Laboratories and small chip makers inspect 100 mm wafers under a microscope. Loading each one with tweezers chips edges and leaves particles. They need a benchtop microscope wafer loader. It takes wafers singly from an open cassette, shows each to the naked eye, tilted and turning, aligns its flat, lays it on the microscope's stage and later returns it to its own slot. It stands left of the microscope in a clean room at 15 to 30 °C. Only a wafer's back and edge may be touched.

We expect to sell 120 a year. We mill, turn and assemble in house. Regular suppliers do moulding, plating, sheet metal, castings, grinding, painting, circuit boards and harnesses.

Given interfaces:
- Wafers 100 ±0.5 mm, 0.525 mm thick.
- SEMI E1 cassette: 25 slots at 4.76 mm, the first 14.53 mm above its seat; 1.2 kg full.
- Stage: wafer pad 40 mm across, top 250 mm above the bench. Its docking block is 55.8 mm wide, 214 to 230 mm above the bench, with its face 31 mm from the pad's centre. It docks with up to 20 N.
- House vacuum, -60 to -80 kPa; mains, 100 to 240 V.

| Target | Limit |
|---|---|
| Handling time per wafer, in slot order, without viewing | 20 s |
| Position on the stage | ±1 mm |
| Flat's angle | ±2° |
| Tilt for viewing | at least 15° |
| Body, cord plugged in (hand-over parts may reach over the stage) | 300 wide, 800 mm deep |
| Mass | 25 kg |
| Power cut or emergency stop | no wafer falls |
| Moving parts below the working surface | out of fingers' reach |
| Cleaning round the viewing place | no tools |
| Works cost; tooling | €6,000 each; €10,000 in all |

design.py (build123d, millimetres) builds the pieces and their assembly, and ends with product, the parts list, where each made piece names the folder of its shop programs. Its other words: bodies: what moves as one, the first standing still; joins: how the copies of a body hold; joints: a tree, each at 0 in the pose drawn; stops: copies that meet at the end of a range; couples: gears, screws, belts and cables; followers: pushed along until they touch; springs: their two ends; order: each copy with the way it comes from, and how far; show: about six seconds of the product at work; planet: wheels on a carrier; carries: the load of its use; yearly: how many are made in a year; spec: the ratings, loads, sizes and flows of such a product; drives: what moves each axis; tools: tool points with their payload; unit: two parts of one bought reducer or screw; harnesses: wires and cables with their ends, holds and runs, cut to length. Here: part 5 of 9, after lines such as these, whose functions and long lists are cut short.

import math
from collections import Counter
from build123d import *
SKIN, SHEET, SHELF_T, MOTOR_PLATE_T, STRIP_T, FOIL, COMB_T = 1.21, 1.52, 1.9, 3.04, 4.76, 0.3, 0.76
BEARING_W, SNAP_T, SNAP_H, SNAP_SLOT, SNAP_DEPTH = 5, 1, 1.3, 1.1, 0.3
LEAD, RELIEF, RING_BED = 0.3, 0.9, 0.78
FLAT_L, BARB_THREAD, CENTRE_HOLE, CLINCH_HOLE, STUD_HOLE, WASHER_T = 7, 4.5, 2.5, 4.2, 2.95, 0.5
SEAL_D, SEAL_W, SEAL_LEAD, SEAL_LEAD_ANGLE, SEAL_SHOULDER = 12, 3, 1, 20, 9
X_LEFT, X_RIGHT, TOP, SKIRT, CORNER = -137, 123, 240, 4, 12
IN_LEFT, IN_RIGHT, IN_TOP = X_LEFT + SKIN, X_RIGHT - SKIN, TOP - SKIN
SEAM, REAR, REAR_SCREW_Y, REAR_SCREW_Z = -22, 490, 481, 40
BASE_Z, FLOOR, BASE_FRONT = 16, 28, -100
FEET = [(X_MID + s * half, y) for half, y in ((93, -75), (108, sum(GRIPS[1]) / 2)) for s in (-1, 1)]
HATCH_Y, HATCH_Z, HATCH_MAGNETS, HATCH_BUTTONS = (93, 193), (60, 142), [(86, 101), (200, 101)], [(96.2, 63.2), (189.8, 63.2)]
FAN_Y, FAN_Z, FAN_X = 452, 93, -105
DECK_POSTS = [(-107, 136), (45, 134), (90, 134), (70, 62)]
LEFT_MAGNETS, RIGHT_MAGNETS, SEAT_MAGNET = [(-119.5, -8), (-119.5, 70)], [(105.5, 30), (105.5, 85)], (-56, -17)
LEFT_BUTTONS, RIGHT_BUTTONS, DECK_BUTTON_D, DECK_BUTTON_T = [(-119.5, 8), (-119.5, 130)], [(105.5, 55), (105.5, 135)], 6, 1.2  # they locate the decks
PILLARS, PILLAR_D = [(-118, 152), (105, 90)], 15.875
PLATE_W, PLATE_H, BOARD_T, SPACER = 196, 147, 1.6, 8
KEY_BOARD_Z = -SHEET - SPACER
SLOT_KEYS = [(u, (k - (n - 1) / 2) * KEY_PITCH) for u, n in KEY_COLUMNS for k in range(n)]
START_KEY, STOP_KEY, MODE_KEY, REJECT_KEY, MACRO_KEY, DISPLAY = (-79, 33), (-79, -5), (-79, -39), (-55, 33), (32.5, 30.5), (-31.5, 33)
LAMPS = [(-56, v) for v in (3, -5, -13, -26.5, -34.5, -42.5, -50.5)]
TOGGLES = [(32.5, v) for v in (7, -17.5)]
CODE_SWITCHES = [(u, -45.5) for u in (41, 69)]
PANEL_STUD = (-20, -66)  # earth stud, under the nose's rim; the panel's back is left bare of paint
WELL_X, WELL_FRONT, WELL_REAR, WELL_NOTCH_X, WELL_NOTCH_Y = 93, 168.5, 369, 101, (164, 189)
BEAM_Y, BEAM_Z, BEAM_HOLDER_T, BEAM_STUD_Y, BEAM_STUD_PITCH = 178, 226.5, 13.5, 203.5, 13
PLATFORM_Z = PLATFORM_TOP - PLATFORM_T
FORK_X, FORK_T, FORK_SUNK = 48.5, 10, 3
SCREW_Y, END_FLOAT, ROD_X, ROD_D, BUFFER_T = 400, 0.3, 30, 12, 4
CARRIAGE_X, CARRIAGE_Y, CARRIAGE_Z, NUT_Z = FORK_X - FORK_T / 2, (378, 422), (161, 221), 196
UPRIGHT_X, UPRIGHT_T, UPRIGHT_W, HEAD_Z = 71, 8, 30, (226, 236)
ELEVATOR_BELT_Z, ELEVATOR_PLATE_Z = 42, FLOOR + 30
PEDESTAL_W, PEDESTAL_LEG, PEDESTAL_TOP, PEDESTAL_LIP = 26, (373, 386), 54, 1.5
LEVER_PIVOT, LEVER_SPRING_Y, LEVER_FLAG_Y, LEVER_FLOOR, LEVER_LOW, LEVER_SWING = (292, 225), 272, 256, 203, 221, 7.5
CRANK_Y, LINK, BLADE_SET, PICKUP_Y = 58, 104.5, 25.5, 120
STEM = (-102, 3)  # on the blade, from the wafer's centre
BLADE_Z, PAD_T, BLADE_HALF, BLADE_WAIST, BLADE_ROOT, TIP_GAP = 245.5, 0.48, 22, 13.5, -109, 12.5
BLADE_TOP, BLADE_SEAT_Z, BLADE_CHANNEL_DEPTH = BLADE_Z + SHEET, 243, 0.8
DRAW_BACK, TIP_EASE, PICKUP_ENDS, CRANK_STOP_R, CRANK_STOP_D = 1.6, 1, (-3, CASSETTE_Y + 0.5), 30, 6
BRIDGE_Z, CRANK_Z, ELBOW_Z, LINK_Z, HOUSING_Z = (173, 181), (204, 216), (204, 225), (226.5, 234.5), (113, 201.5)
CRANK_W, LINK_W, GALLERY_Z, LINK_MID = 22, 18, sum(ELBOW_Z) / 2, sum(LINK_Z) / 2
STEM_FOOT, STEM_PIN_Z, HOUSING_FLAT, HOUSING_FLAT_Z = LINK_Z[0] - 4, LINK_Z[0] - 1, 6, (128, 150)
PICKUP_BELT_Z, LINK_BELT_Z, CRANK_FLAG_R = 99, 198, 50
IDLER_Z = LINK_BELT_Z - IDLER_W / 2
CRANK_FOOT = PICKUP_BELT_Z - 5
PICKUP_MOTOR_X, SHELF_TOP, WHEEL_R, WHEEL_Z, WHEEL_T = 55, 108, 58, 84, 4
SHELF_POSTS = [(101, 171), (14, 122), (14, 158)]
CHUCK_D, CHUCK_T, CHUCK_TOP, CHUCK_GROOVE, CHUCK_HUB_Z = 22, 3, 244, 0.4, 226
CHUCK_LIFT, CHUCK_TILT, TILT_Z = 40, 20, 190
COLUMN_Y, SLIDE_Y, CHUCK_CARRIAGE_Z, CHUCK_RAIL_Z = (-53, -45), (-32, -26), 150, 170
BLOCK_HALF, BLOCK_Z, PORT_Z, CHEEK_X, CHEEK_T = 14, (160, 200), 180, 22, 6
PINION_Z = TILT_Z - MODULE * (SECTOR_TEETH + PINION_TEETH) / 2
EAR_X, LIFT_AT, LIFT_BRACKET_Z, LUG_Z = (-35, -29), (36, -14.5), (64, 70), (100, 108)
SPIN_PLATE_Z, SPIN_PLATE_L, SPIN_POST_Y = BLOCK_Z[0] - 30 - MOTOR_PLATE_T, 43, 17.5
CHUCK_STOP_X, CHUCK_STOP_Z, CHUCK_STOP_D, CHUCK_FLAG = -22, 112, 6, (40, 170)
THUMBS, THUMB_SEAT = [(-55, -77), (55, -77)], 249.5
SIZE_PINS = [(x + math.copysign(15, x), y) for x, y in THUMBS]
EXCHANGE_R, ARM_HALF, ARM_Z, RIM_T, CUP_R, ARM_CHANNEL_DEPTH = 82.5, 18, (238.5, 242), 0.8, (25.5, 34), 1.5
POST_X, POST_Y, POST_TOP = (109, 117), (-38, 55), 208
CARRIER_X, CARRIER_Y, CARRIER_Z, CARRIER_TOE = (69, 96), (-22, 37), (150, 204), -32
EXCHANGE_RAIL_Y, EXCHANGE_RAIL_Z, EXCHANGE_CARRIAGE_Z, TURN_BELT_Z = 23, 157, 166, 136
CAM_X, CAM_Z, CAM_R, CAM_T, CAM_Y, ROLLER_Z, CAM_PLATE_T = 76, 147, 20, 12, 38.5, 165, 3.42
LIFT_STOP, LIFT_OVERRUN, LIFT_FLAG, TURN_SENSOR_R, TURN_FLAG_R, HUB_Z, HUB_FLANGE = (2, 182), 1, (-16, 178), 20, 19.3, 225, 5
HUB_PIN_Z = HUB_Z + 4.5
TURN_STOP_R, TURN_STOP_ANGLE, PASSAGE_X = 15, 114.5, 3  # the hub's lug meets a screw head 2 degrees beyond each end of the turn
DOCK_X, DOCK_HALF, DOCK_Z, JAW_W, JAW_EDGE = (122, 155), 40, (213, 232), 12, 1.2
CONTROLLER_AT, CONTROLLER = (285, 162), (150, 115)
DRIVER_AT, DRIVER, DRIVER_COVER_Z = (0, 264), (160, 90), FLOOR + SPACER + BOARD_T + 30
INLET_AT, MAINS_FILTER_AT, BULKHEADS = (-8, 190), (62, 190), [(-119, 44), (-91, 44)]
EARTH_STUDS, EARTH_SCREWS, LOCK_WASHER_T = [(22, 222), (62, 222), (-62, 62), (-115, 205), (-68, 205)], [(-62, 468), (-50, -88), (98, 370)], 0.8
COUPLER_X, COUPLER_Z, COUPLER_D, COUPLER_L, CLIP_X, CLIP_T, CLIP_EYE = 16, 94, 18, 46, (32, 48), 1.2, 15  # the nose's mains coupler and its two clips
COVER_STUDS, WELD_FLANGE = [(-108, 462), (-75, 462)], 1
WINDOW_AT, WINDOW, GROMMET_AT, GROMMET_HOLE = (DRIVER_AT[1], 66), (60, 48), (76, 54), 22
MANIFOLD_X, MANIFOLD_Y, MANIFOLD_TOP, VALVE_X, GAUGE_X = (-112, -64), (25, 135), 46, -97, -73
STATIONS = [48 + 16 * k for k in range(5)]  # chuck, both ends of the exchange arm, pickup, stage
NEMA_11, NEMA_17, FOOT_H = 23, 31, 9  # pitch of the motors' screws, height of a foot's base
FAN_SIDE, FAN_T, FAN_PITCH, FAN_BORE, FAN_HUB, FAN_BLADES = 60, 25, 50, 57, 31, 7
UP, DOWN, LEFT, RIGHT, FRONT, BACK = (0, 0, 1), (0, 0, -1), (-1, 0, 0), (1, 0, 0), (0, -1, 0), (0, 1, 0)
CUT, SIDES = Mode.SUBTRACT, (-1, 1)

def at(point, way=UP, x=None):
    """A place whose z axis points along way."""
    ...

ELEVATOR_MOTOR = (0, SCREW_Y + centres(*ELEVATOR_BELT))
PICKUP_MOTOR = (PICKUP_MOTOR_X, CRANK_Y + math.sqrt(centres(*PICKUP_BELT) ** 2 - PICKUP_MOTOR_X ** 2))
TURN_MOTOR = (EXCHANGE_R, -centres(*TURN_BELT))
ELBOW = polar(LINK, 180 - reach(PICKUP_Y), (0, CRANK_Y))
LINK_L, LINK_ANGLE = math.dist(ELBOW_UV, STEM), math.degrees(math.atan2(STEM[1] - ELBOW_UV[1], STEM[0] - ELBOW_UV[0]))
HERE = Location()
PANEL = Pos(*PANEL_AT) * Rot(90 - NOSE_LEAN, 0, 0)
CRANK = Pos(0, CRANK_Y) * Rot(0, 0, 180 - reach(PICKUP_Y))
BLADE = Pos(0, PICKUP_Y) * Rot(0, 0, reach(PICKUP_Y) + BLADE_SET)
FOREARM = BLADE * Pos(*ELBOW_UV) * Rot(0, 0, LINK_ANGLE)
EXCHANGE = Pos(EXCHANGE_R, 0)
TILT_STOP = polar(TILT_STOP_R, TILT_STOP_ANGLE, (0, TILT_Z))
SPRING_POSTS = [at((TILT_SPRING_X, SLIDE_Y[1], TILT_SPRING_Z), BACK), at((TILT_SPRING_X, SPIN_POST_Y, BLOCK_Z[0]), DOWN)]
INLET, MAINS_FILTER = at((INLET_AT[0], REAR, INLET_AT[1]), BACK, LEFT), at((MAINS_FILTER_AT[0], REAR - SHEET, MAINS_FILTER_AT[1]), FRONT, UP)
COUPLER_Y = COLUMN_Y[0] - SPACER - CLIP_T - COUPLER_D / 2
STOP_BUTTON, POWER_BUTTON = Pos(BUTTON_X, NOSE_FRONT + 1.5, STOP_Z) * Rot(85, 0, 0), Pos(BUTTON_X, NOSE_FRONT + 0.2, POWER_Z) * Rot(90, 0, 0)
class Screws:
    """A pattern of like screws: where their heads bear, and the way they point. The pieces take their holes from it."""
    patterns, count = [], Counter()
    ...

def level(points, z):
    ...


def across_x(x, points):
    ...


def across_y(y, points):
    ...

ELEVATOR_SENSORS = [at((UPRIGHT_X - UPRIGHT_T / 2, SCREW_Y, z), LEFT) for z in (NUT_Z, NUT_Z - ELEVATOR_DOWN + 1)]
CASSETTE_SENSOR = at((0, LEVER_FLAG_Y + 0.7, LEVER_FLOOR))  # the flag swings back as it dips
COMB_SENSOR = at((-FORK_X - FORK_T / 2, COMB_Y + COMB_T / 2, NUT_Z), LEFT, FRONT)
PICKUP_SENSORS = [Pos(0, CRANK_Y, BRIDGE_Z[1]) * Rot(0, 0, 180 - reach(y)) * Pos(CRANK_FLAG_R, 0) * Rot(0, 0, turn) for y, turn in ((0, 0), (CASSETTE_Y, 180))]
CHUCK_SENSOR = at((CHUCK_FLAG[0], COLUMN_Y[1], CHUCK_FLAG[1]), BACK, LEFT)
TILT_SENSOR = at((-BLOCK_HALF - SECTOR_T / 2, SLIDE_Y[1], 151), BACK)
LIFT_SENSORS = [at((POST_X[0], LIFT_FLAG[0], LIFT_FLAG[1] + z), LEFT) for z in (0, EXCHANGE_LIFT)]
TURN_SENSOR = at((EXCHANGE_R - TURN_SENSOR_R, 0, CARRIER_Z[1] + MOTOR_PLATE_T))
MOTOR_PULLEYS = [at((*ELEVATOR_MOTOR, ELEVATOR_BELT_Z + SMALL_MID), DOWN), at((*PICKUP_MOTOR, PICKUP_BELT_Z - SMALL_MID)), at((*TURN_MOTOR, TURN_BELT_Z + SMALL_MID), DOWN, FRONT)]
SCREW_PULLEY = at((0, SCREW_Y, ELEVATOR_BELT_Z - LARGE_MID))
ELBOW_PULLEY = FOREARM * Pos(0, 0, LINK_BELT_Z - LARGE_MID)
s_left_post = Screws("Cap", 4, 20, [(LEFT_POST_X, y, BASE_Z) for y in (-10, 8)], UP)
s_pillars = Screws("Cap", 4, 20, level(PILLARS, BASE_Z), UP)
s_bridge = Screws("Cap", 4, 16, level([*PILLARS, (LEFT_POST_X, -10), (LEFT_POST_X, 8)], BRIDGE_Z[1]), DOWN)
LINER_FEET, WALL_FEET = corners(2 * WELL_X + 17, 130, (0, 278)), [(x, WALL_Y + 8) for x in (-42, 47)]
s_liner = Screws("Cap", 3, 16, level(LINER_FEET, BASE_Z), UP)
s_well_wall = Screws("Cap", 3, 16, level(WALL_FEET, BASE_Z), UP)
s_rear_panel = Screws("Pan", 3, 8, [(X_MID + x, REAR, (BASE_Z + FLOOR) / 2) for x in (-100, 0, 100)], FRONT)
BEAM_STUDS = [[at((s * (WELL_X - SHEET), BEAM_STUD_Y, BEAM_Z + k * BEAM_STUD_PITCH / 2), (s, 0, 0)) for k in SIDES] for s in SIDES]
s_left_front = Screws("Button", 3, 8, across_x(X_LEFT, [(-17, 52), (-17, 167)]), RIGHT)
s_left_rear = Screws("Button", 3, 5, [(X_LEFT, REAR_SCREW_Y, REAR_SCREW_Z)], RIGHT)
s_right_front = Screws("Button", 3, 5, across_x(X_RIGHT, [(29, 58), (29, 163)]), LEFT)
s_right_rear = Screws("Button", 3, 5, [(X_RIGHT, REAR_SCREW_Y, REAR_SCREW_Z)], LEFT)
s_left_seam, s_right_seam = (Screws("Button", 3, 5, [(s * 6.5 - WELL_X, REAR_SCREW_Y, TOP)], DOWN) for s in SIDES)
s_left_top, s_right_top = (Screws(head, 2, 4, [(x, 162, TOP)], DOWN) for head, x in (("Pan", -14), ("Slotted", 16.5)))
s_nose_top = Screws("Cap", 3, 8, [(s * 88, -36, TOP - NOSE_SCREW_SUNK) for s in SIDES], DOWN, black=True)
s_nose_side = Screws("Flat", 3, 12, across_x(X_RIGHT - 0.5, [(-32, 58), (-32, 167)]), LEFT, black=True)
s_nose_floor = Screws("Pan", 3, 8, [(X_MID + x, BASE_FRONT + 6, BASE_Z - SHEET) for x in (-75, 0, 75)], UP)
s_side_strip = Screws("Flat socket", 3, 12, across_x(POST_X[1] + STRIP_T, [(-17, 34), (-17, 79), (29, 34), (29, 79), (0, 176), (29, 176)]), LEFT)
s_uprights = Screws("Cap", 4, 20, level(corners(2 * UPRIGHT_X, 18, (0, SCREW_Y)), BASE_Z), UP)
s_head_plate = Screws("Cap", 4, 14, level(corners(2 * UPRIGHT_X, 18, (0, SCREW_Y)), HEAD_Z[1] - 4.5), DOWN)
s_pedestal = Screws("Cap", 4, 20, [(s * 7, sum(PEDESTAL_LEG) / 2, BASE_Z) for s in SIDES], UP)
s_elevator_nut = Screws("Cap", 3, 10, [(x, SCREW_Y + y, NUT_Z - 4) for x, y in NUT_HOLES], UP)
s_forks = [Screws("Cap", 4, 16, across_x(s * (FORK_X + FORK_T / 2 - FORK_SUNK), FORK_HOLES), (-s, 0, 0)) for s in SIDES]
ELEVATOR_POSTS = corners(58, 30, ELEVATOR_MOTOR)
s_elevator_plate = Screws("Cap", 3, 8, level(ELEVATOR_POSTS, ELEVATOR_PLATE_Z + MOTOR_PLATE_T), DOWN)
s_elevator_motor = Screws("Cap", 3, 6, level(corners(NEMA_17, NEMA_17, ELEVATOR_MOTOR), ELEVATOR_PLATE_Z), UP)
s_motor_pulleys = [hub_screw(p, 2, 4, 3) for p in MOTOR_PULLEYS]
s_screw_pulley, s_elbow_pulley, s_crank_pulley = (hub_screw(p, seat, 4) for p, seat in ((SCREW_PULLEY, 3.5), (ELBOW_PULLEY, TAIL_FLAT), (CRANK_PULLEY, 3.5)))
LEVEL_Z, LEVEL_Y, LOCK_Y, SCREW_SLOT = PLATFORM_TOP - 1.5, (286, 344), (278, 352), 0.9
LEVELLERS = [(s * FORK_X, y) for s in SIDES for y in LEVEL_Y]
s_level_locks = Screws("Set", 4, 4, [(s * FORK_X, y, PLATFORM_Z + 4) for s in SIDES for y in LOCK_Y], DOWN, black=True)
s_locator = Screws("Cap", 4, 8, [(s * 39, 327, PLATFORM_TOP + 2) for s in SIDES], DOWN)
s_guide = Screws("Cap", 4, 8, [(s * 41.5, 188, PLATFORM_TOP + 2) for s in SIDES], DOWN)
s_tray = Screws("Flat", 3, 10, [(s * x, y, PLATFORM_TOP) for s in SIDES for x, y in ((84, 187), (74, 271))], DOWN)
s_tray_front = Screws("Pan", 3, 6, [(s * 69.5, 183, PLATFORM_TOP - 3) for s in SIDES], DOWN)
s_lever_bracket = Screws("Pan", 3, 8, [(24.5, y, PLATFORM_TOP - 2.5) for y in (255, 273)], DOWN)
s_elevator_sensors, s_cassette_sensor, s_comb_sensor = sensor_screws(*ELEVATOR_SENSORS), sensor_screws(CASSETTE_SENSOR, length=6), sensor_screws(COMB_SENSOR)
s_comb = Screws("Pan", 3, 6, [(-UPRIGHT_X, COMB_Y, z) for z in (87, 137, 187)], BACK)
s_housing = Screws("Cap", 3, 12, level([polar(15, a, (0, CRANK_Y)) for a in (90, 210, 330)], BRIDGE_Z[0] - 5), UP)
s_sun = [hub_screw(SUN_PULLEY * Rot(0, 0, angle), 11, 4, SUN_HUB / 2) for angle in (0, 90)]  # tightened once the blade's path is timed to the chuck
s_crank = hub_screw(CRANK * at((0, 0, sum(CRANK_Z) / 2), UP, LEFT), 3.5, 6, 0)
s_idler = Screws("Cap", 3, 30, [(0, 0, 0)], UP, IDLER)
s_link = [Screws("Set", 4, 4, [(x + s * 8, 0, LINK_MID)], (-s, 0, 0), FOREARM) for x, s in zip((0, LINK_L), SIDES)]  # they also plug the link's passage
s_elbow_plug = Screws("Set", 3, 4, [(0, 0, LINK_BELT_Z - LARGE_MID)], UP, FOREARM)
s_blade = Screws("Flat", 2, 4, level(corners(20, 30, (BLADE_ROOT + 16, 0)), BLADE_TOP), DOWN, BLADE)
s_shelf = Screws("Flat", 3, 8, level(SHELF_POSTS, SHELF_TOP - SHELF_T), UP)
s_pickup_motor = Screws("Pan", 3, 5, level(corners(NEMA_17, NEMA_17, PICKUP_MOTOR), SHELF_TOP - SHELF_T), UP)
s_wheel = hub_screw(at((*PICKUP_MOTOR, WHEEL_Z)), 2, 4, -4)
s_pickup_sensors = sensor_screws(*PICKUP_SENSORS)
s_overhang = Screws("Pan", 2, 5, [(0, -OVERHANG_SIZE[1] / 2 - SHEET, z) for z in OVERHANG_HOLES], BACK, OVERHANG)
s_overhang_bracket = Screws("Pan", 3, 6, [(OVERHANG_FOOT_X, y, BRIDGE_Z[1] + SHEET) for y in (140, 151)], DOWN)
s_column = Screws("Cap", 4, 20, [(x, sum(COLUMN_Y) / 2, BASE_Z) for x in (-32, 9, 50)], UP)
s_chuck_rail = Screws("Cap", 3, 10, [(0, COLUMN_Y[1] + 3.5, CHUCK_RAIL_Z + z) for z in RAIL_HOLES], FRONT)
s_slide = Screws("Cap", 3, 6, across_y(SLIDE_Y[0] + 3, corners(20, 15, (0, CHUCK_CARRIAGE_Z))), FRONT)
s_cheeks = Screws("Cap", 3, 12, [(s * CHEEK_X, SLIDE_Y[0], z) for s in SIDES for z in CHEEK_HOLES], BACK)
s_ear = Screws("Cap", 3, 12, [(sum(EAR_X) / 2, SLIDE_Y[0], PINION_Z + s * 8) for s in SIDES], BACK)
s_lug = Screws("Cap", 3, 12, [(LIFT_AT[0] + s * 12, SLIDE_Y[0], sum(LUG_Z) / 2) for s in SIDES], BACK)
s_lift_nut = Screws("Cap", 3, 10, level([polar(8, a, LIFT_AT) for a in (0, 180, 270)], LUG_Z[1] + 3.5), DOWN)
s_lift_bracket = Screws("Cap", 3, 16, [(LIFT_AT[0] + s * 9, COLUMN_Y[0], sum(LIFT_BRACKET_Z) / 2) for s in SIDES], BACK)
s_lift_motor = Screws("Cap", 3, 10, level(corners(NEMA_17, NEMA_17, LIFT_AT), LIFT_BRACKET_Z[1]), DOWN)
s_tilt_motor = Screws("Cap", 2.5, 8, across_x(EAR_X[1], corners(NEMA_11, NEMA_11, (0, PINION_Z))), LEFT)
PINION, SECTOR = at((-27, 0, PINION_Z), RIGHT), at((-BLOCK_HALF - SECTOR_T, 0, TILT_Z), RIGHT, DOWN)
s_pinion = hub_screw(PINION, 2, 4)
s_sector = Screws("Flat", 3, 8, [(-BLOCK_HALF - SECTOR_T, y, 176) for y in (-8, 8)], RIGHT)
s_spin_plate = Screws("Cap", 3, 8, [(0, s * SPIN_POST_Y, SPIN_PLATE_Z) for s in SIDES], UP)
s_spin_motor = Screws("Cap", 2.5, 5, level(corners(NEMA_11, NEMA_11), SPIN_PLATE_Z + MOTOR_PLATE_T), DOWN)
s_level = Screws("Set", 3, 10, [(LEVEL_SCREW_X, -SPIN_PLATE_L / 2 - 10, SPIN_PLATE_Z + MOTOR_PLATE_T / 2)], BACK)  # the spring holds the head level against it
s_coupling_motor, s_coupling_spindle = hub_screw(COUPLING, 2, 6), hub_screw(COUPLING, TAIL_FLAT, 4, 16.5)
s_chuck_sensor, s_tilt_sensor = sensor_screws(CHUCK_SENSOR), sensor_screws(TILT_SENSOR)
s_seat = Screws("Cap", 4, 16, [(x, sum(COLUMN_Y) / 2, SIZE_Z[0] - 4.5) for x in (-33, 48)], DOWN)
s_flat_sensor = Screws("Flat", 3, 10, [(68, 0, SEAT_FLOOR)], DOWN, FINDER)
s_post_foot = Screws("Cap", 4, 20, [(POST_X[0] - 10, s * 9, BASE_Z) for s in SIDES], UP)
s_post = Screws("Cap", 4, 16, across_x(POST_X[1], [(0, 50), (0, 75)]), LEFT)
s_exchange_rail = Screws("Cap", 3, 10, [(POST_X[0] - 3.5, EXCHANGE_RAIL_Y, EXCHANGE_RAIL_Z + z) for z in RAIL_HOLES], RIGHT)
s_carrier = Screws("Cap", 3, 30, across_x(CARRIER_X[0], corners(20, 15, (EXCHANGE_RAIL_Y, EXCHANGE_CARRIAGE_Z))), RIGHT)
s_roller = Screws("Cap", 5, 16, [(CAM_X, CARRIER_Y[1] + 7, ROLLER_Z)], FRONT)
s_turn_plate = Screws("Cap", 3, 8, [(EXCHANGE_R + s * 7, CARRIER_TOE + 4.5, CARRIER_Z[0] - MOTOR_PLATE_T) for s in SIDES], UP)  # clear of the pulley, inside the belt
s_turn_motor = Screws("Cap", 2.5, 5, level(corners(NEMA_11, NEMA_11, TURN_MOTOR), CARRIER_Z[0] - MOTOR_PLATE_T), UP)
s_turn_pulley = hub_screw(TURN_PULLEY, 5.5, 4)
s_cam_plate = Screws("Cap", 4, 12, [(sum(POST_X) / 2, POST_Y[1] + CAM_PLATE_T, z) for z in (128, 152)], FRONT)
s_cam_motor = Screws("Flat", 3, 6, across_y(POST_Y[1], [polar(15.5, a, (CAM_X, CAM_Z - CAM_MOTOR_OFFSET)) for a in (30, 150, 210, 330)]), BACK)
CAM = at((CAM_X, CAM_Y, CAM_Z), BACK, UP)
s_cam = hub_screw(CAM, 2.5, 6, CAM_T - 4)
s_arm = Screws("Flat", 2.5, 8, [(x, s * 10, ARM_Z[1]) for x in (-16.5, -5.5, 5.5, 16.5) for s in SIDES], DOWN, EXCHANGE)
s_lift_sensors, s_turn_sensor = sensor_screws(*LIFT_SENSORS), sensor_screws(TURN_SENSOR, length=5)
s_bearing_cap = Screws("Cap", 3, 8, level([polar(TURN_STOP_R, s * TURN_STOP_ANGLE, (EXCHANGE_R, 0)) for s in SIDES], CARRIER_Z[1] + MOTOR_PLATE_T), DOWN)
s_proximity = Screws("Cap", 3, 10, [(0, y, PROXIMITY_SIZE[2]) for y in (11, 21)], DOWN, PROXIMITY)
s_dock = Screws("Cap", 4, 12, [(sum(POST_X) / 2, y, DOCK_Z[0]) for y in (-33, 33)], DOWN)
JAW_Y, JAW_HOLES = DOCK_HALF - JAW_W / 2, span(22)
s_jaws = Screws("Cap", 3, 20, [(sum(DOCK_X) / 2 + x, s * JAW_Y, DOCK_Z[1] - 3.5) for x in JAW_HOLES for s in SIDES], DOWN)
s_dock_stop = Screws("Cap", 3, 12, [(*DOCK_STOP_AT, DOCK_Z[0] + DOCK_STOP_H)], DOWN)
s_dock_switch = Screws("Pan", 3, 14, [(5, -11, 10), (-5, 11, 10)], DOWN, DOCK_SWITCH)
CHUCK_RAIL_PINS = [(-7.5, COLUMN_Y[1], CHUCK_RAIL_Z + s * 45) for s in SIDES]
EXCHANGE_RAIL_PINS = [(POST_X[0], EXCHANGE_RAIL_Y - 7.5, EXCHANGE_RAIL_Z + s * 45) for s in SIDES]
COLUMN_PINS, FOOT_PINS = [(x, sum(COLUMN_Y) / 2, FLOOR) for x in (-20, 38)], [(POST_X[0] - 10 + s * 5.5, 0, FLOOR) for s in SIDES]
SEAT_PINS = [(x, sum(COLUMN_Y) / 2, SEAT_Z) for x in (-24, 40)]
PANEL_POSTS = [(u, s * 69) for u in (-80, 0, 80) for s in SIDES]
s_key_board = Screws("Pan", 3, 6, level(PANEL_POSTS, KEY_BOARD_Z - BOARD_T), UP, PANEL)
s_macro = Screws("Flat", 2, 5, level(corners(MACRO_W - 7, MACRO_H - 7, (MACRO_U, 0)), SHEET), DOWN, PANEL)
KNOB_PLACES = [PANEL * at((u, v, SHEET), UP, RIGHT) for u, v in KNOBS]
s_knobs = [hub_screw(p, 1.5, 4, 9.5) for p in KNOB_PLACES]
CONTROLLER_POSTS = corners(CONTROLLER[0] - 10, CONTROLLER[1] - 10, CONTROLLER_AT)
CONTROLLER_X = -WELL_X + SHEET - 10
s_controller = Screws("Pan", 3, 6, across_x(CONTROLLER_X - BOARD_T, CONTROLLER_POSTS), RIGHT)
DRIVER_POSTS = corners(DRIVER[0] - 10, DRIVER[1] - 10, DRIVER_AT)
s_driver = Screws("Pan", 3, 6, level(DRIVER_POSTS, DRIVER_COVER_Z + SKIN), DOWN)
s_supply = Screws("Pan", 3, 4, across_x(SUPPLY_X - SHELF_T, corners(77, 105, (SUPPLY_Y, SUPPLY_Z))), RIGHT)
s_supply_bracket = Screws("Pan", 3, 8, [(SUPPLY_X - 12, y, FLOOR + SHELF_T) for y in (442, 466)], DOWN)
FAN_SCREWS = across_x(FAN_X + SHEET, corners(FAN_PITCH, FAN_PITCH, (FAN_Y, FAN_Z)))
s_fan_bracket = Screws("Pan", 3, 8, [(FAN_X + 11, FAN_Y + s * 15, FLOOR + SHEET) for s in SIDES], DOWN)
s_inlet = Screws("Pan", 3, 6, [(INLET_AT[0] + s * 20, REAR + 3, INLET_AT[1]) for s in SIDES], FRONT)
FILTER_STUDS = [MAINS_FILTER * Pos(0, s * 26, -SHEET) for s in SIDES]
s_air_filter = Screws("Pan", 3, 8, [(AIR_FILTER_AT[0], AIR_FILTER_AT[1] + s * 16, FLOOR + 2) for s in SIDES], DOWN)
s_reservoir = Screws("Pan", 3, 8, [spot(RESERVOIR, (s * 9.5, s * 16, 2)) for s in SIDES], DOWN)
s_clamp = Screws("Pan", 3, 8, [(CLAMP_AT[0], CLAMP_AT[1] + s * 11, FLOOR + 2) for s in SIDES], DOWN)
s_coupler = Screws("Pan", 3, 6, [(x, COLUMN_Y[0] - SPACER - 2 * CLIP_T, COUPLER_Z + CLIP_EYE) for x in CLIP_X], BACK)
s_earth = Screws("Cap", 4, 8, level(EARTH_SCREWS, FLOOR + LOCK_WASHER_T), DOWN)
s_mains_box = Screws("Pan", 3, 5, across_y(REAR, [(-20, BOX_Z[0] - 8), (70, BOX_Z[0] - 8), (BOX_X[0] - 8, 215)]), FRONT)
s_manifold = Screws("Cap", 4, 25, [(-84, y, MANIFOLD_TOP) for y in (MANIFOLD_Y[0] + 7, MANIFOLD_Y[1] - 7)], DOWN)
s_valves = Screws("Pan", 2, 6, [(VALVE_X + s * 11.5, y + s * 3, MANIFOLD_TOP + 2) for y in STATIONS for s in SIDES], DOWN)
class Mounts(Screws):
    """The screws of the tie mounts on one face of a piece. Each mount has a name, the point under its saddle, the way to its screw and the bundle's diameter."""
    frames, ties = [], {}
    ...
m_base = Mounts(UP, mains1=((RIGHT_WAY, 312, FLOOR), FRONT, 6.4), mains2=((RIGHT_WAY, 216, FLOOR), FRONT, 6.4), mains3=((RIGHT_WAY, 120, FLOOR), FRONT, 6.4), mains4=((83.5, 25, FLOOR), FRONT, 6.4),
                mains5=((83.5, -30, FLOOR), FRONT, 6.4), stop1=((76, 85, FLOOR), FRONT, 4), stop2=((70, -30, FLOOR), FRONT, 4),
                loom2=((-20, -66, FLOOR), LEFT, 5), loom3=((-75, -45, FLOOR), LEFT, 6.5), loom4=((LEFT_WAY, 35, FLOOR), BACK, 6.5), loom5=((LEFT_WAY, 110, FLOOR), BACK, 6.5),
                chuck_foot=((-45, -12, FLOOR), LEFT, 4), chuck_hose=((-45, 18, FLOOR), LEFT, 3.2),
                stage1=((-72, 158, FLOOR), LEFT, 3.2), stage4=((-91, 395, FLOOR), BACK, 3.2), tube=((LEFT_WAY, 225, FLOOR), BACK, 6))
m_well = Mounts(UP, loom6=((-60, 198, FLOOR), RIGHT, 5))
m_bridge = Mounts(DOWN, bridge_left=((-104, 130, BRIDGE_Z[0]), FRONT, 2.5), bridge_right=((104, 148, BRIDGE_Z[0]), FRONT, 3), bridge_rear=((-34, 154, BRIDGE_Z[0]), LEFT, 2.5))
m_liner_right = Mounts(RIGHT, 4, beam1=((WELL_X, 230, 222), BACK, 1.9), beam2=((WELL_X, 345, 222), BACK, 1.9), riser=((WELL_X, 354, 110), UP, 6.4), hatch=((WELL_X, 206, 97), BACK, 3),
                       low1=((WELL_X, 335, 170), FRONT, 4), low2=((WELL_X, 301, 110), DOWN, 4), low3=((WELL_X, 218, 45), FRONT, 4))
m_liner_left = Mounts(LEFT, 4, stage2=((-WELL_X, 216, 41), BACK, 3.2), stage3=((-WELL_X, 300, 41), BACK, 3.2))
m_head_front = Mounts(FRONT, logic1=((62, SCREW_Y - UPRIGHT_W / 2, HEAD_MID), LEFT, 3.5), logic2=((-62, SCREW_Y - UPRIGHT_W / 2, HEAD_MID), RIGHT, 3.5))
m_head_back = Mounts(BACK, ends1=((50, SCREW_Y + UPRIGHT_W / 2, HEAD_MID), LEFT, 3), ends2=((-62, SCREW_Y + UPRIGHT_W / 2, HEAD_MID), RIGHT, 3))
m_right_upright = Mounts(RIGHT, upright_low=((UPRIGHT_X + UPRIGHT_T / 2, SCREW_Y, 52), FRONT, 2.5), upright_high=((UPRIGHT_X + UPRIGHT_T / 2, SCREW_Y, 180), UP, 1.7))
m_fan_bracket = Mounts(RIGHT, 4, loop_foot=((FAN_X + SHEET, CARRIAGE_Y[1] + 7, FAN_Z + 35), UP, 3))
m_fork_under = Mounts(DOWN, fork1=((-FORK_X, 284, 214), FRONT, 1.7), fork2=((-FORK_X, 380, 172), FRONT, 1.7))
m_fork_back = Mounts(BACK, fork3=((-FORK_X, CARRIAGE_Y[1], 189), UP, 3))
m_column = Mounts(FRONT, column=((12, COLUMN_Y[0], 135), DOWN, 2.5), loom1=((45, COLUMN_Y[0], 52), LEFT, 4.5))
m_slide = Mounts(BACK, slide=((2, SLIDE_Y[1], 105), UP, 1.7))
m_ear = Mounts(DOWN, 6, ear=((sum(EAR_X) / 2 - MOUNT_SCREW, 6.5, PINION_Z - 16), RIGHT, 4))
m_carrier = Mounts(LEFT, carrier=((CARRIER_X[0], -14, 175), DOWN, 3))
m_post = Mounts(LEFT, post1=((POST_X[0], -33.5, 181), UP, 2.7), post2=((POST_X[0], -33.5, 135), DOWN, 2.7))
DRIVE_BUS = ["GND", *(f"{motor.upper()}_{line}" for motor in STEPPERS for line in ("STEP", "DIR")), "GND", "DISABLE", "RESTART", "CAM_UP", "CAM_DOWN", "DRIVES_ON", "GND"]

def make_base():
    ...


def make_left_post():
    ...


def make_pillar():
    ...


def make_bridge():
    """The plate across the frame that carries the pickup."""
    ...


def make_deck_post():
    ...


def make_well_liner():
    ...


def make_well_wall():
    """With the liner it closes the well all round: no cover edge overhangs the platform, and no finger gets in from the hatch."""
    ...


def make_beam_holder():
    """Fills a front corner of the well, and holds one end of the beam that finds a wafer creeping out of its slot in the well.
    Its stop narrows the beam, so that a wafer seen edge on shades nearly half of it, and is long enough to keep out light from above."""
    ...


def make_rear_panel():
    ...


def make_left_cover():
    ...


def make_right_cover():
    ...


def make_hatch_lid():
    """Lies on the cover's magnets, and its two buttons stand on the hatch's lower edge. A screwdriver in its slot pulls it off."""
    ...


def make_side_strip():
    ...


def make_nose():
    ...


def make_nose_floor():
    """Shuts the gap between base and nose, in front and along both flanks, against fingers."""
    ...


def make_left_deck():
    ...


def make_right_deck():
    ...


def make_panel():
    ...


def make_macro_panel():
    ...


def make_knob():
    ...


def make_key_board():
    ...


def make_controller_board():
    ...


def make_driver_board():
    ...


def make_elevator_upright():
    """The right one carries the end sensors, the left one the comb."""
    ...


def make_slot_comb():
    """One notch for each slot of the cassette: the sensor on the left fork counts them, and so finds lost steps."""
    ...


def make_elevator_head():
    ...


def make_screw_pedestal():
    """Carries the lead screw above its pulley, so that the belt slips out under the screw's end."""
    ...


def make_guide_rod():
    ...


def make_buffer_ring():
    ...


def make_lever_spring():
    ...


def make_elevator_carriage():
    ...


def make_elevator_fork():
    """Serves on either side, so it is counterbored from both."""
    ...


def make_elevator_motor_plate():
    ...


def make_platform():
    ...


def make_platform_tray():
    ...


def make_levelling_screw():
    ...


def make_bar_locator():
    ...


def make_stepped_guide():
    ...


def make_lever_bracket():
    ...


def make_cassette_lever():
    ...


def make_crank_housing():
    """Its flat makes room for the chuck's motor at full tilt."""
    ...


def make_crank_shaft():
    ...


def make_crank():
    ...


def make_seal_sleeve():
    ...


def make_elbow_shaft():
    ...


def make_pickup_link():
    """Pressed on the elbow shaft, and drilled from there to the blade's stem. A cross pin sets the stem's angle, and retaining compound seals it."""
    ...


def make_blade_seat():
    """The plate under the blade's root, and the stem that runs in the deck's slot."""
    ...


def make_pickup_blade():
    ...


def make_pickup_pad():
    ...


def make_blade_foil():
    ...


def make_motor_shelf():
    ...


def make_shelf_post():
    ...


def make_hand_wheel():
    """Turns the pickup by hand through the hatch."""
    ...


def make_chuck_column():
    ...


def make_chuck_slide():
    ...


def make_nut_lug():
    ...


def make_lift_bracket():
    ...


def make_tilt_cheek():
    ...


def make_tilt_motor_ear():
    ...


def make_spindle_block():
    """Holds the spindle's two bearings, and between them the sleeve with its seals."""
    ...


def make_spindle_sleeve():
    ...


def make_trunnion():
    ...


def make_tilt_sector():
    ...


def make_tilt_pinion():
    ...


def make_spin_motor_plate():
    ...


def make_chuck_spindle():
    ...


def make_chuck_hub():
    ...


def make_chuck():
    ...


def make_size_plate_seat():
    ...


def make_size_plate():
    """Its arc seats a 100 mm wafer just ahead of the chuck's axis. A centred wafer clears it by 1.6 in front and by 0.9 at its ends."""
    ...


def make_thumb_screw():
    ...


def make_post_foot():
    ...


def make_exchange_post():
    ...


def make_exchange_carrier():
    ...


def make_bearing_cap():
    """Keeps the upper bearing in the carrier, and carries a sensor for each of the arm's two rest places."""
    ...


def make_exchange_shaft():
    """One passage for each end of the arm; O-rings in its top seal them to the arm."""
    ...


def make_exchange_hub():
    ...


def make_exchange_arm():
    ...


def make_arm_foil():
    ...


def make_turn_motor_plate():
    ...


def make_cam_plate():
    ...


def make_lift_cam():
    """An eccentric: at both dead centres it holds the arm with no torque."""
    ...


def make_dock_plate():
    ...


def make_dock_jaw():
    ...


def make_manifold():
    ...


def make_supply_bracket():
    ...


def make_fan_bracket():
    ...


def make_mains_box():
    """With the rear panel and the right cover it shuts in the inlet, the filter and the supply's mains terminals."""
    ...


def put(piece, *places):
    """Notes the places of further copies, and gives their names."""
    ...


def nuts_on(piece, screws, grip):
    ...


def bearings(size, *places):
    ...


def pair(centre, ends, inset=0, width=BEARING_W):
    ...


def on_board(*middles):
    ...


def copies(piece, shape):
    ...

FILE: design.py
for pattern in Screws.patterns:
    put(pattern.piece, *pattern.places)

foot_studs, foot_bases, foot_nuts = (put(piece, *[Pos(*p, z) for p in FEET]) for piece, z in (("Foot stud", FOOT_H), ("Foot base", FOOT_H), ("Foot nut", BASE_Z - 4)))
pillars = put("Pillar", *[Pos(*p, FLOOR) for p in PILLARS])
deck_posts, deck_magnets = put("Deck post", *[Pos(*p, BRIDGE_Z[1]) for p in DECK_POSTS]), put("Deck magnet", *[Pos(*p, TOP - 3) for p in DECK_POSTS])
left_magnets, right_magnets, (seat_magnet,) = (put("Edge magnet", *[Pos(*p, TOP - 3) for p in points]) for points in (LEFT_MAGNETS, RIGHT_MAGNETS, [SEAT_MAGNET]))
left_buttons, right_buttons = (put("Deck button", *[Pos(*p, TOP - DECK_BUTTON_T) for p in points]) for points in (LEFT_BUTTONS, RIGHT_BUTTONS))
hatch_magnets, hatch_buttons = (put(piece, *[at(p, RIGHT) for p in across_x(X_RIGHT - depth, points)])
                                for piece, depth, points in (("Edge magnet", 3, HATCH_MAGNETS), ("Deck button", DECK_BUTTON_T, HATCH_BUTTONS)))
beam_holders = put("Beam holder", *[Pos(s * WELL_X, 0, BEAM_Z) * Rot(0, 90 - 90 * s, 0) for s in SIDES])
BEAM_ENDS = [at((s * (WELL_X + BEAM_HOLDER_T + 1), BEAM_Y, BEAM_Z), (-s, 0, 0)) for s in SIDES]

uprights = put("Elevator upright", Pos(-2 * UPRIGHT_X, 0), HERE)
rods = put("Guide rod", *[Pos(s * ROD_X, SCREW_Y, FLOOR - 8) for s in SIDES])
bushes = put("Ball bush", *[Pos(s * ROD_X, SCREW_Y, CARRIAGE_Z[0]) for s in SIDES])
low_buffers, high_buffers = (put("Buffer ring", *[Pos(s * ROD_X, SCREW_Y, z) for s in SIDES]) for z in (FLOOR, HEAD_Z[0] - BUFFER_T))
forks = put("Elevator fork", *[Pos(s * FORK_X, 0) for s in SIDES])
levellers = put("Levelling screw", *[Pos(*p, LEVEL_Z) * Rot(0, 0, 110) for p in LEVELLERS])
elevator_posts = put("Standoff 30", *[Pos(*p, FLOOR) for p in ELEVATOR_POSTS])
spin_posts = put("Standoff 30", *[at((0, s * SPIN_POST_Y, BLOCK_Z[0]), DOWN) for s in SIDES])
driver_posts = put("Standoff 8", *[Pos(*p, FLOOR) for p in DRIVER_POSTS])
cover_posts = put("Standoff 30", *[Pos(*p, FLOOR + SPACER + BOARD_T) for p in DRIVER_POSTS])
panel_posts = put("Standoff 8", *[PANEL * at((*p, -SHEET), DOWN) for p in PANEL_POSTS])
panel_inserts = put("Insert", *[PANEL * at((*p, 0), DOWN) for p in PANEL_POSTS])
coupler_posts, coupler_clips = put("Standoff 8", *[at((x, COLUMN_Y[0], COUPLER_Z + CLIP_EYE), FRONT) for x in CLIP_X]), put("Coupler clip", *[Pos(x, COUPLER_Y, COUPLER_Z) for x in CLIP_X])
controller_posts = put("Clinch standoff", *[at(p, LEFT) for p in across_x(SHEET - WELL_X, CONTROLLER_POSTS)])
liner_nuts, wall_nuts = (put("Clinch nut", *[Pos(*p, FLOOR + SHEET) for p in feet]) for feet in (LINER_FEET, WALL_FEET))
left_nut, right_nut, *seam_nuts = (nuts_on("Clinch nut", screws, SKIN + SHEET) for screws in (s_left_rear, s_right_rear, s_left_seam, s_right_seam))
inlet_nuts, box_nuts = nuts_on("Clinch nut", s_inlet, 3 + SHEET), nuts_on("Clinch nut", s_mains_box, 2 * SHEET)
tray_nuts = [nuts_on("Clinch nut", screws, screws.points[0].Z - PLATFORM_Z + SHEET) for screws in (s_tray, s_tray_front)]
ledge_nuts = [nuts_on("Small clinch nut", screws, SKIN + SHEET) for screws in (s_left_top, s_right_top)]
macro_nuts, idler_nut = nuts_on("Nut M2", s_macro, 2 * SHEET), nuts_on("Nut M3", s_idler, CRANK_Z[1] + WASHER_T - IDLER_Z)
beam_studs, filter_studs = [put("Beam stud", *studs) for studs in BEAM_STUDS], put("Filter stud", *FILTER_STUDS)
beam_nuts = [put("Nut M3", *[place * Pos(0, 0, SHEET + BEAM_HOLDER_T) for place in studs]) for studs in BEAM_STUDS]
filter_nuts = put("Nut M3", *[place * Pos(0, 0, SHEET + 1.5) for place in FILTER_STUDS])
level_nut = nuts_on("Nut M3", s_level, SLIDE_Y[1] - s_level.points[0].Y)  # it locks the level stop

screw_bearings = bearings(688, *pair((0, SCREW_Y), (PEDESTAL_TOP - BEARING_W, HEAD_Z[0] + BEARING_W)))
crank_bearings, elbow_bearings = bearings(688, *pair((0, CRANK_Y), HOUSING_Z)), bearings(688, *pair(ELBOW, ELBOW_Z))
spindle_bearings, turn_bearings = bearings(688, *pair((0, 0), BLOCK_Z)), bearings(6801, *pair((EXCHANGE_R, 0), CARRIER_Z))
turn_rings = put("Snap ring 21", *pair((EXCHANGE_R, 0), CARRIER_Z, BEARING_W, SNAP_T))
tilt_bearings = bearings(685, *[at((s * (CHEEK_X - CHEEK_T / 2), 0, TILT_Z), (s, 0, 0)) for s in SIDES])
(roller,) = bearings(625, at((CAM_X, CARRIER_Y[1] + 2, ROLLER_Z), BACK))
screw_spacer, spindle_spacer = put("Spacer ring 8", Pos(0, SCREW_Y, PEDESTAL_TOP - BEARING_W - 2.5), Pos(0, 0, BLOCK_Z[0] - 2.5))
crank_spacers = put("Spacer ring 8", Pos(0, CRANK_Y, HOUSING_Z[0] - 2.5), Pos(0, CRANK_Y, HOUSING_Z[1]))
motor_pulleys = put("Pulley 16", *MOTOR_PULLEYS)

(screw_pulley,), (elbow_pulley,) = put("Pulley 30", SCREW_PULLEY), put("Elbow pulley", ELBOW_PULLEY)

SMALL_MOTORS = [at((EAR_X[0], 0, PINION_Z), RIGHT), at((*TURN_MOTOR, CARRIER_Z[0]), DOWN, FRONT)]
tilt_motor, turn_motor = zip(put("Small stepper", *SMALL_MOTORS), put("Small stepper shaft", *SMALL_MOTORS))
spin_motor = [put(piece, Pos(0, 0, SPIN_PLATE_Z))[0] for piece in ("Spin stepper", "Spin stepper shaft")]
ELEVATOR_STEPPER, PICKUP_STEPPER = at((*ELEVATOR_MOTOR, ELEVATOR_PLATE_Z + MOTOR_PLATE_T), DOWN, FRONT), at((*PICKUP_MOTOR, SHELF_TOP), DOWN, FRONT)
LIFT_STEPPER, CAM_MOTOR = at((*LIFT_AT, LIFT_BRACKET_Z[0]), UP, FRONT), at((CAM_X, POST_Y[1] + CAM_PLATE_T, CAM_Z), FRONT)
elevator_stepper, pickup_stepper = ([f"{name} stepper{part}-1" for part in ("", " shaft", " stator", " leads")] for name in ("Elevator", "Pickup"))
lift_stepper = ["Lift stepper-1", "Lift screw-1", "Lift stepper stator-1", "Lift nut-1"]
FAN = at((FAN_X - FAN_T, FAN_Y, FAN_Z), RIGHT, FRONT)  # it blows out through the cover, and so draws the room's air down past the wafers
fan_screws = put("Fan screw", *[at(p, RIGHT) for p in FAN_SCREWS])
chuck_rail, exchange_rail = put("Rail", at((0, COLUMN_Y[1], CHUCK_RAIL_Z), BACK, UP), at((POST_X[0], EXCHANGE_RAIL_Y, EXCHANGE_RAIL_Z), LEFT, UP))
chuck_carriage, exchange_carriage = put("Rail carriage", at((0, COLUMN_Y[1], CHUCK_CARRIAGE_Z), BACK, UP), at((POST_X[0], EXCHANGE_RAIL_Y, EXCHANGE_CARRIAGE_Z), LEFT, UP))

elevator_sensors, pickup_sensors, lift_sensors = (put("Slot sensor", *p) for p in (ELEVATOR_SENSORS, PICKUP_SENSORS, LIFT_SENSORS))
cassette_sensor, chuck_sensor, tilt_sensor, turn_sensor, comb_sensor = put("Slot sensor", CASSETTE_SENSOR, CHUCK_SENSOR, TILT_SENSOR, TURN_SENSOR, COMB_SENSOR)
elevator_flag, lift_flag = put("Spring pin", at((CARRIAGE_X + 2, SCREW_Y, NUT_Z), LEFT), at((CARRIER_X[1] - 9, *LIFT_FLAG), LEFT))
(chuck_flag,) = put("Spring pin", at((CHUCK_FLAG[0], SLIDE_Y[1] + 2, CHUCK_FLAG[1]), BACK))
(turn_flag,) = put("Long spring pin", EXCHANGE * Pos(-TURN_FLAG_R, 0, ARM_Z[0] - 0.2))
(crank_flag,) = put("Long spring pin", CRANK * Pos(CRANK_FLAG_R, 0, CRANK_Z[0] + 8))
hub_pin, stem_pin = put("Spring pin", EXCHANGE * at((0, 8, HUB_PIN_Z), BACK), FOREARM * at((LINK_L, 8, STEM_PIN_Z), BACK))
(crank_stop,), (tilt_stop,) = put("Crank stop pin", CRANK * at((CRANK_STOP_R, 0, CRANK_Z[1] - 0.5), DOWN)), put("Tilt stop pin", at((BLOCK_HALF - 5.5, *TILT_STOP), RIGHT))
spring_posts = put("Spring post", *SPRING_POSTS)
(chuck_stop,), (lift_stop,) = put("Chuck stop pin", at((CHUCK_STOP_X, SLIDE_Y[1], CHUCK_STOP_Z), FRONT)), put("Stop pin", at((CARRIER_X[1] - 4, *LIFT_STOP), RIGHT))
size_dowels = put("Size plate dowel", *[Pos(*p, THUMB_SEAT - 12) for p in SIZE_PINS])
chuck_rail_pins, exchange_rail_pins = (put("Dowel", *[at(p, way) * Pos(0, 0, -7.5) for p in pins]) for pins, way in ((CHUCK_RAIL_PINS, BACK), (EXCHANGE_RAIL_PINS, LEFT)))
lever_pins = put("Grooved pin", *[Pos(0, y, LEVER_LOW - 5.5) for y in (LEVER_FLAG_Y, LEVER_SPRING_Y)])
base_pins, seat_pins = (put("Dowel", *[Pos(*p) * Pos(0, 0, -6) for p in pins]) for pins in (COLUMN_PINS + FOOT_PINS, SEAT_PINS))
thumbs = put("Thumb screw", *[Pos(*p, THUMB_SEAT) for p in THUMBS])

shelf_posts = put("Shelf post", *[Pos(*p, SHELF_TOP) for p in SHELF_POSTS])
cheeks = put("Tilt cheek", *[Pos(s * CHEEK_X, 0) for s in SIDES])
trunnions = put("Trunnion", *[at((s * BLOCK_HALF, 0, TILT_Z), (s, 0, 0)) for s in SIDES])
jaws = put("Dock jaw", *[Pos(sum(DOCK_X) / 2, s * JAW_Y) * Rot(0, 0, 90 - 90 * s) for s in SIDES])

(pickup_nipple,) = put("Hose nipple", CRANK * at((0, 0, CRANK_FOOT), DOWN))
shaft_elbow, crank_elbow, chuck_elbow = put("Hose elbow", CRANK * Pos(0, 0, CRANK_Z[1]) * Rot(0, 0, 20), CRANK * at((LINK, CRANK_W / 2, GALLERY_Z), BACK, LEFT), at((0, BLOCK_HALF, PORT_Z), BACK, LEFT))
spindle_seals, elbow_seals = (put("Lip seal", *[at((*centre, z - s * (BEARING_W + SEAL_LEAD + SEAL_W)), (0, 0, s)) for s, z in zip(SIDES, ends)]) for centre, ends in (((0, 0), BLOCK_Z), (ELBOW, ELBOW_Z)))
blade_ring, *arm_rings = put("Port O-ring", BLADE * Pos(*STEM, BLADE_Z - RING_BED / 2), *[EXCHANGE * Pos(s * PASSAGE_X, 0, ARM_Z[0] - RING_BED / 2) for s in SIDES])
arm_nipples = put("Hose nipple", *[EXCHANGE * at((s * PASSAGE_X, 0, TURN_BELT_Z - 5), DOWN, BACK) for s in SIDES])
line_filters = put("Line filter", *[at((MANIFOLD_X[1], y, FLOOR + 9), RIGHT) for y in STATIONS])
VALVE_PLACES, GAUGE_PLACES = ([Pos(x, y, MANIFOLD_TOP) for y in STATIONS] for x in (VALVE_X, GAUGE_X))
valves, gauges = put("Chuck valve", VALVE_PLACES[0]) + put("Vacuum valve", *VALVE_PLACES[1:]), put("Vacuum switch", *GAUGE_PLACES)
bulkheads = [put(piece, at(p, BACK))[0] for piece, p in zip(("Bulkhead union", "Stage union"), across_y(REAR, BULKHEADS))]
bulkhead_nuts = put("Panel nut", *[at(p, FRONT) for p in across_y(REAR - SHEET, BULKHEADS)])
filter_bushings = put("Filter bushing", MAINS_FILTER, MAINS_FILTER * Rot(0, 0, 180))
earth_studs, stud_washers, earth_nuts = (put(piece, *[at(p, FRONT) for p in across_y(REAR - depth, EARTH_STUDS)])
                                         for piece, depth in (("Earth stud", 0), ("Earth lock washer", SHEET), ("Earth nut", SHEET + LOCK_WASHER_T)))
cover_studs, cover_washers, cover_nuts = (put(piece, *[at(p, DOWN) for p in level(COVER_STUDS, IN_TOP - depth)])
                                          for piece, depth in (("Weld stud", 0), ("Earth lock washer", WELD_FLANGE), ("Earth nut", WELD_FLANGE + LOCK_WASHER_T)))
(panel_stud,), (panel_washer,), (panel_earth_nut,) = (put(piece, PANEL * at((*PANEL_STUD, -depth), DOWN))
                                                      for piece, depth in (("Panel stud", 0), ("Earth lock washer", SHEET), ("Earth nut", SHEET + LOCK_WASHER_T)))
base_washers = put("Earth lock washer", *[Pos(*p, FLOOR) for p in EARTH_SCREWS])
edge_guards = put("Edge guard", *[at((s * (WELL_X - SHEET / 2), *WINDOW_AT), RIGHT) for s in SIDES])
put("Tie mount", *Mounts.frames)
button_nuts = put("Panel nut", *[place * at((0, 0, -5), DOWN) for place in (STOP_BUTTON, POWER_BUTTON)])

slot_keys, lamps, code_switches = put("Slot key", *on_board(*SLOT_KEYS, MACRO_KEY)), put("Mode lamp", *on_board(*LAMPS)), put("Code switch", *on_board(*CODE_SWITCHES))
toggles, toggle_levers = put("Toggle switch", *on_board(*TOGGLES)), put("Toggle lever", *on_board(*TOGGLES))
pots, pot_shafts = (put(piece, *[p * Pos(0, 0, -SHEET) for p in KNOB_PLACES]) for piece in ("Potentiometer", "Potentiometer shaft"))
pot_nuts, knobs = put("Bush nut", *KNOB_PLACES), put("Knob", *KNOB_PLACES)

if __name__ == "__main__":
    assembly = Compound(children=[
        HERE * make_base(),  # Base-1
        HERE * make_left_post(),  # Left post-1
        *copies("Pillar", make_pillar()),  # Pillar
        HERE * make_bridge(),  # Bridge-1
        *copies("Deck post", make_deck_post()),  # Deck post
        HERE * make_well_liner(),  # Well liner-1
        HERE * make_well_wall(),  # Well wall-1
        *copies("Beam holder", make_beam_holder()),  # Beam holder
        HERE * make_rear_panel(),  # Rear panel-1
        HERE * make_left_cover(),  # Left cover-1
        HERE * make_right_cover(),  # Right cover-1
        HERE * make_hatch_lid(),  # Hatch lid-1
        HERE * make_side_strip(),  # Side strip-1
        HERE * make_nose(),  # Nose-1
        HERE * make_nose_floor(),  # Nose floor-1
        HERE * make_left_deck(),  # Left deck-1
        HERE * make_right_deck(),  # Right deck-1
        PANEL * make_panel(),  # Panel-1
        PANEL * make_macro_panel(),  # Macro panel-1
        *copies("Knob", make_knob()),  # Knob
        PANEL * Pos(0, 0, KEY_BOARD_Z - BOARD_T) * make_key_board(),  # Key board-1
        at((CONTROLLER_X, *CONTROLLER_AT), LEFT, FRONT) * make_controller_board(),  # Controller board-1
        Pos(*DRIVER_AT, FLOOR + SPACER) * make_driver_board(),  # Driver board-1
        *copies("Elevator upright", make_elevator_upright()),  # Elevator upright
        HERE * make_elevator_head(),  # Elevator head-1
        HERE * make_screw_pedestal(),  # Screw pedestal-1
        HERE * make_slot_comb(),  # Slot comb-1
        *copies("Guide rod", make_guide_rod()),  # Guide rod
        *copies("Buffer ring", make_buffer_ring()),  # Buffer ring
        HERE * make_elevator_carriage(),  # Elevator carriage-1
        *copies("Elevator fork", make_elevator_fork()),  # Elevator fork
        HERE * make_elevator_motor_plate(),  # Elevator motor plate-1
        HERE * make_platform(),  # Platform-1
        HERE * make_platform_tray(),  # Platform tray-1
        *copies("Levelling screw", make_levelling_screw()),  # Levelling screw
        HERE * make_bar_locator(),  # Bar locator-1
        HERE * make_stepped_guide(),  # Stepped guide-1
        HERE * make_lever_bracket(),  # Lever bracket-1
        HERE * make_cassette_lever(),  # Cassette lever-1
        Pos(0, LEVER_SPRING_Y, LEVER_FLOOR - 2) * make_lever_spring(),  # Lever spring-1
        Pos(0, CRANK_Y) * make_crank_housing(),  # Crank housing-1
        CRANK * make_crank_shaft(),  # Crank shaft-1
        CRANK * make_crank(),  # Crank-1
        CRANK * Pos(LINK, 0, GALLERY_Z) * make_seal_sleeve(),  # Seal sleeve-1
        FOREARM * make_elbow_shaft(),  # Elbow shaft-1
        FOREARM * make_pickup_link(),  # Pickup link-1
        BLADE * make_blade_seat(),  # Blade seat-1
        BLADE * make_pickup_blade(),  # Pickup blade-1
        BLADE * Pos(0, 0, BLADE_TOP) * make_pickup_pad(),  # Pickup pad-1
        BLADE * Pos(0, 0, BLADE_Z) * make_blade_foil(),  # Blade foil-1
        HERE * make_motor_shelf(),  # Motor shelf-1
        *copies("Shelf post", make_shelf_post()),  # Shelf post
        Pos(*PICKUP_MOTOR, WHEEL_Z) * make_hand_wheel(),  # Hand wheel-1
        HERE * make_chuck_column(),  # Chuck column-1
        HERE * make_chuck_slide(),  # Chuck slide-1
        HERE * make_nut_lug(),  # Nut lug-1
        HERE * make_lift_bracket(),  # Lift bracket-1
        HERE * make_tilt_motor_ear(),  # Tilt motor ear-1
        *copies("Tilt cheek", make_tilt_cheek()),  # Tilt cheek
        HERE * make_spindle_block(),  # Spindle block-1
        Pos(0, 0, PORT_Z) * make_spindle_sleeve(),  # Spindle sleeve-1
        *copies("Trunnion", make_trunnion()),  # Trunnion
        SECTOR * make_tilt_sector(),  # Tilt sector-1
        PINION * make_tilt_pinion(),  # Tilt pinion-1
        HERE * make_spin_motor_plate(),  # Spin motor plate-1
        HERE * make_chuck_spindle(),  # Chuck spindle-1
        Pos(0, 0, CHUCK_HUB_Z) * make_chuck_hub(),  # Chuck hub-1
        Pos(0, 0, CHUCK_TOP) * make_chuck(),  # Chuck-1
        HERE * make_size_plate_seat(),  # Size plate seat-1
        HERE * make_size_plate(),  # Size plate-1
        *copies("Thumb screw", make_thumb_screw()),  # Thumb screw
        HERE * make_post_foot(),  # Post foot-1
        HERE * make_exchange_post(),  # Exchange post-1
        HERE * make_exchange_carrier(),  # Exchange carrier-1
        HERE * make_bearing_cap(),  # Bearing cap-1
        EXCHANGE * make_exchange_shaft(),  # Exchange shaft-1
        EXCHANGE * make_exchange_hub(),  # Exchange hub-1
        EXCHANGE * make_exchange_arm(),  # Exchange arm-1
        EXCHANGE * Pos(0, 0, ARM_Z[0]) * make_arm_foil(),  # Arm foil-1
        HERE * make_turn_motor_plate(),  # Turn motor plate-1
        HERE * make_cam_plate(),  # Cam plate-1
        CAM * make_lift_cam(),  # Lift cam-1
        HERE * make_dock_plate(),  # Dock plate-1
        *copies("Dock jaw", make_dock_jaw()),  # Dock jaw
        HERE * make_manifold(),  # Manifold-1
        HERE * make_supply_bracket(),  # Supply bracket-1
        HERE * make_fan_bracket(),  # Fan bracket-1
        HERE * make_mains_box(),  # Mains box-1
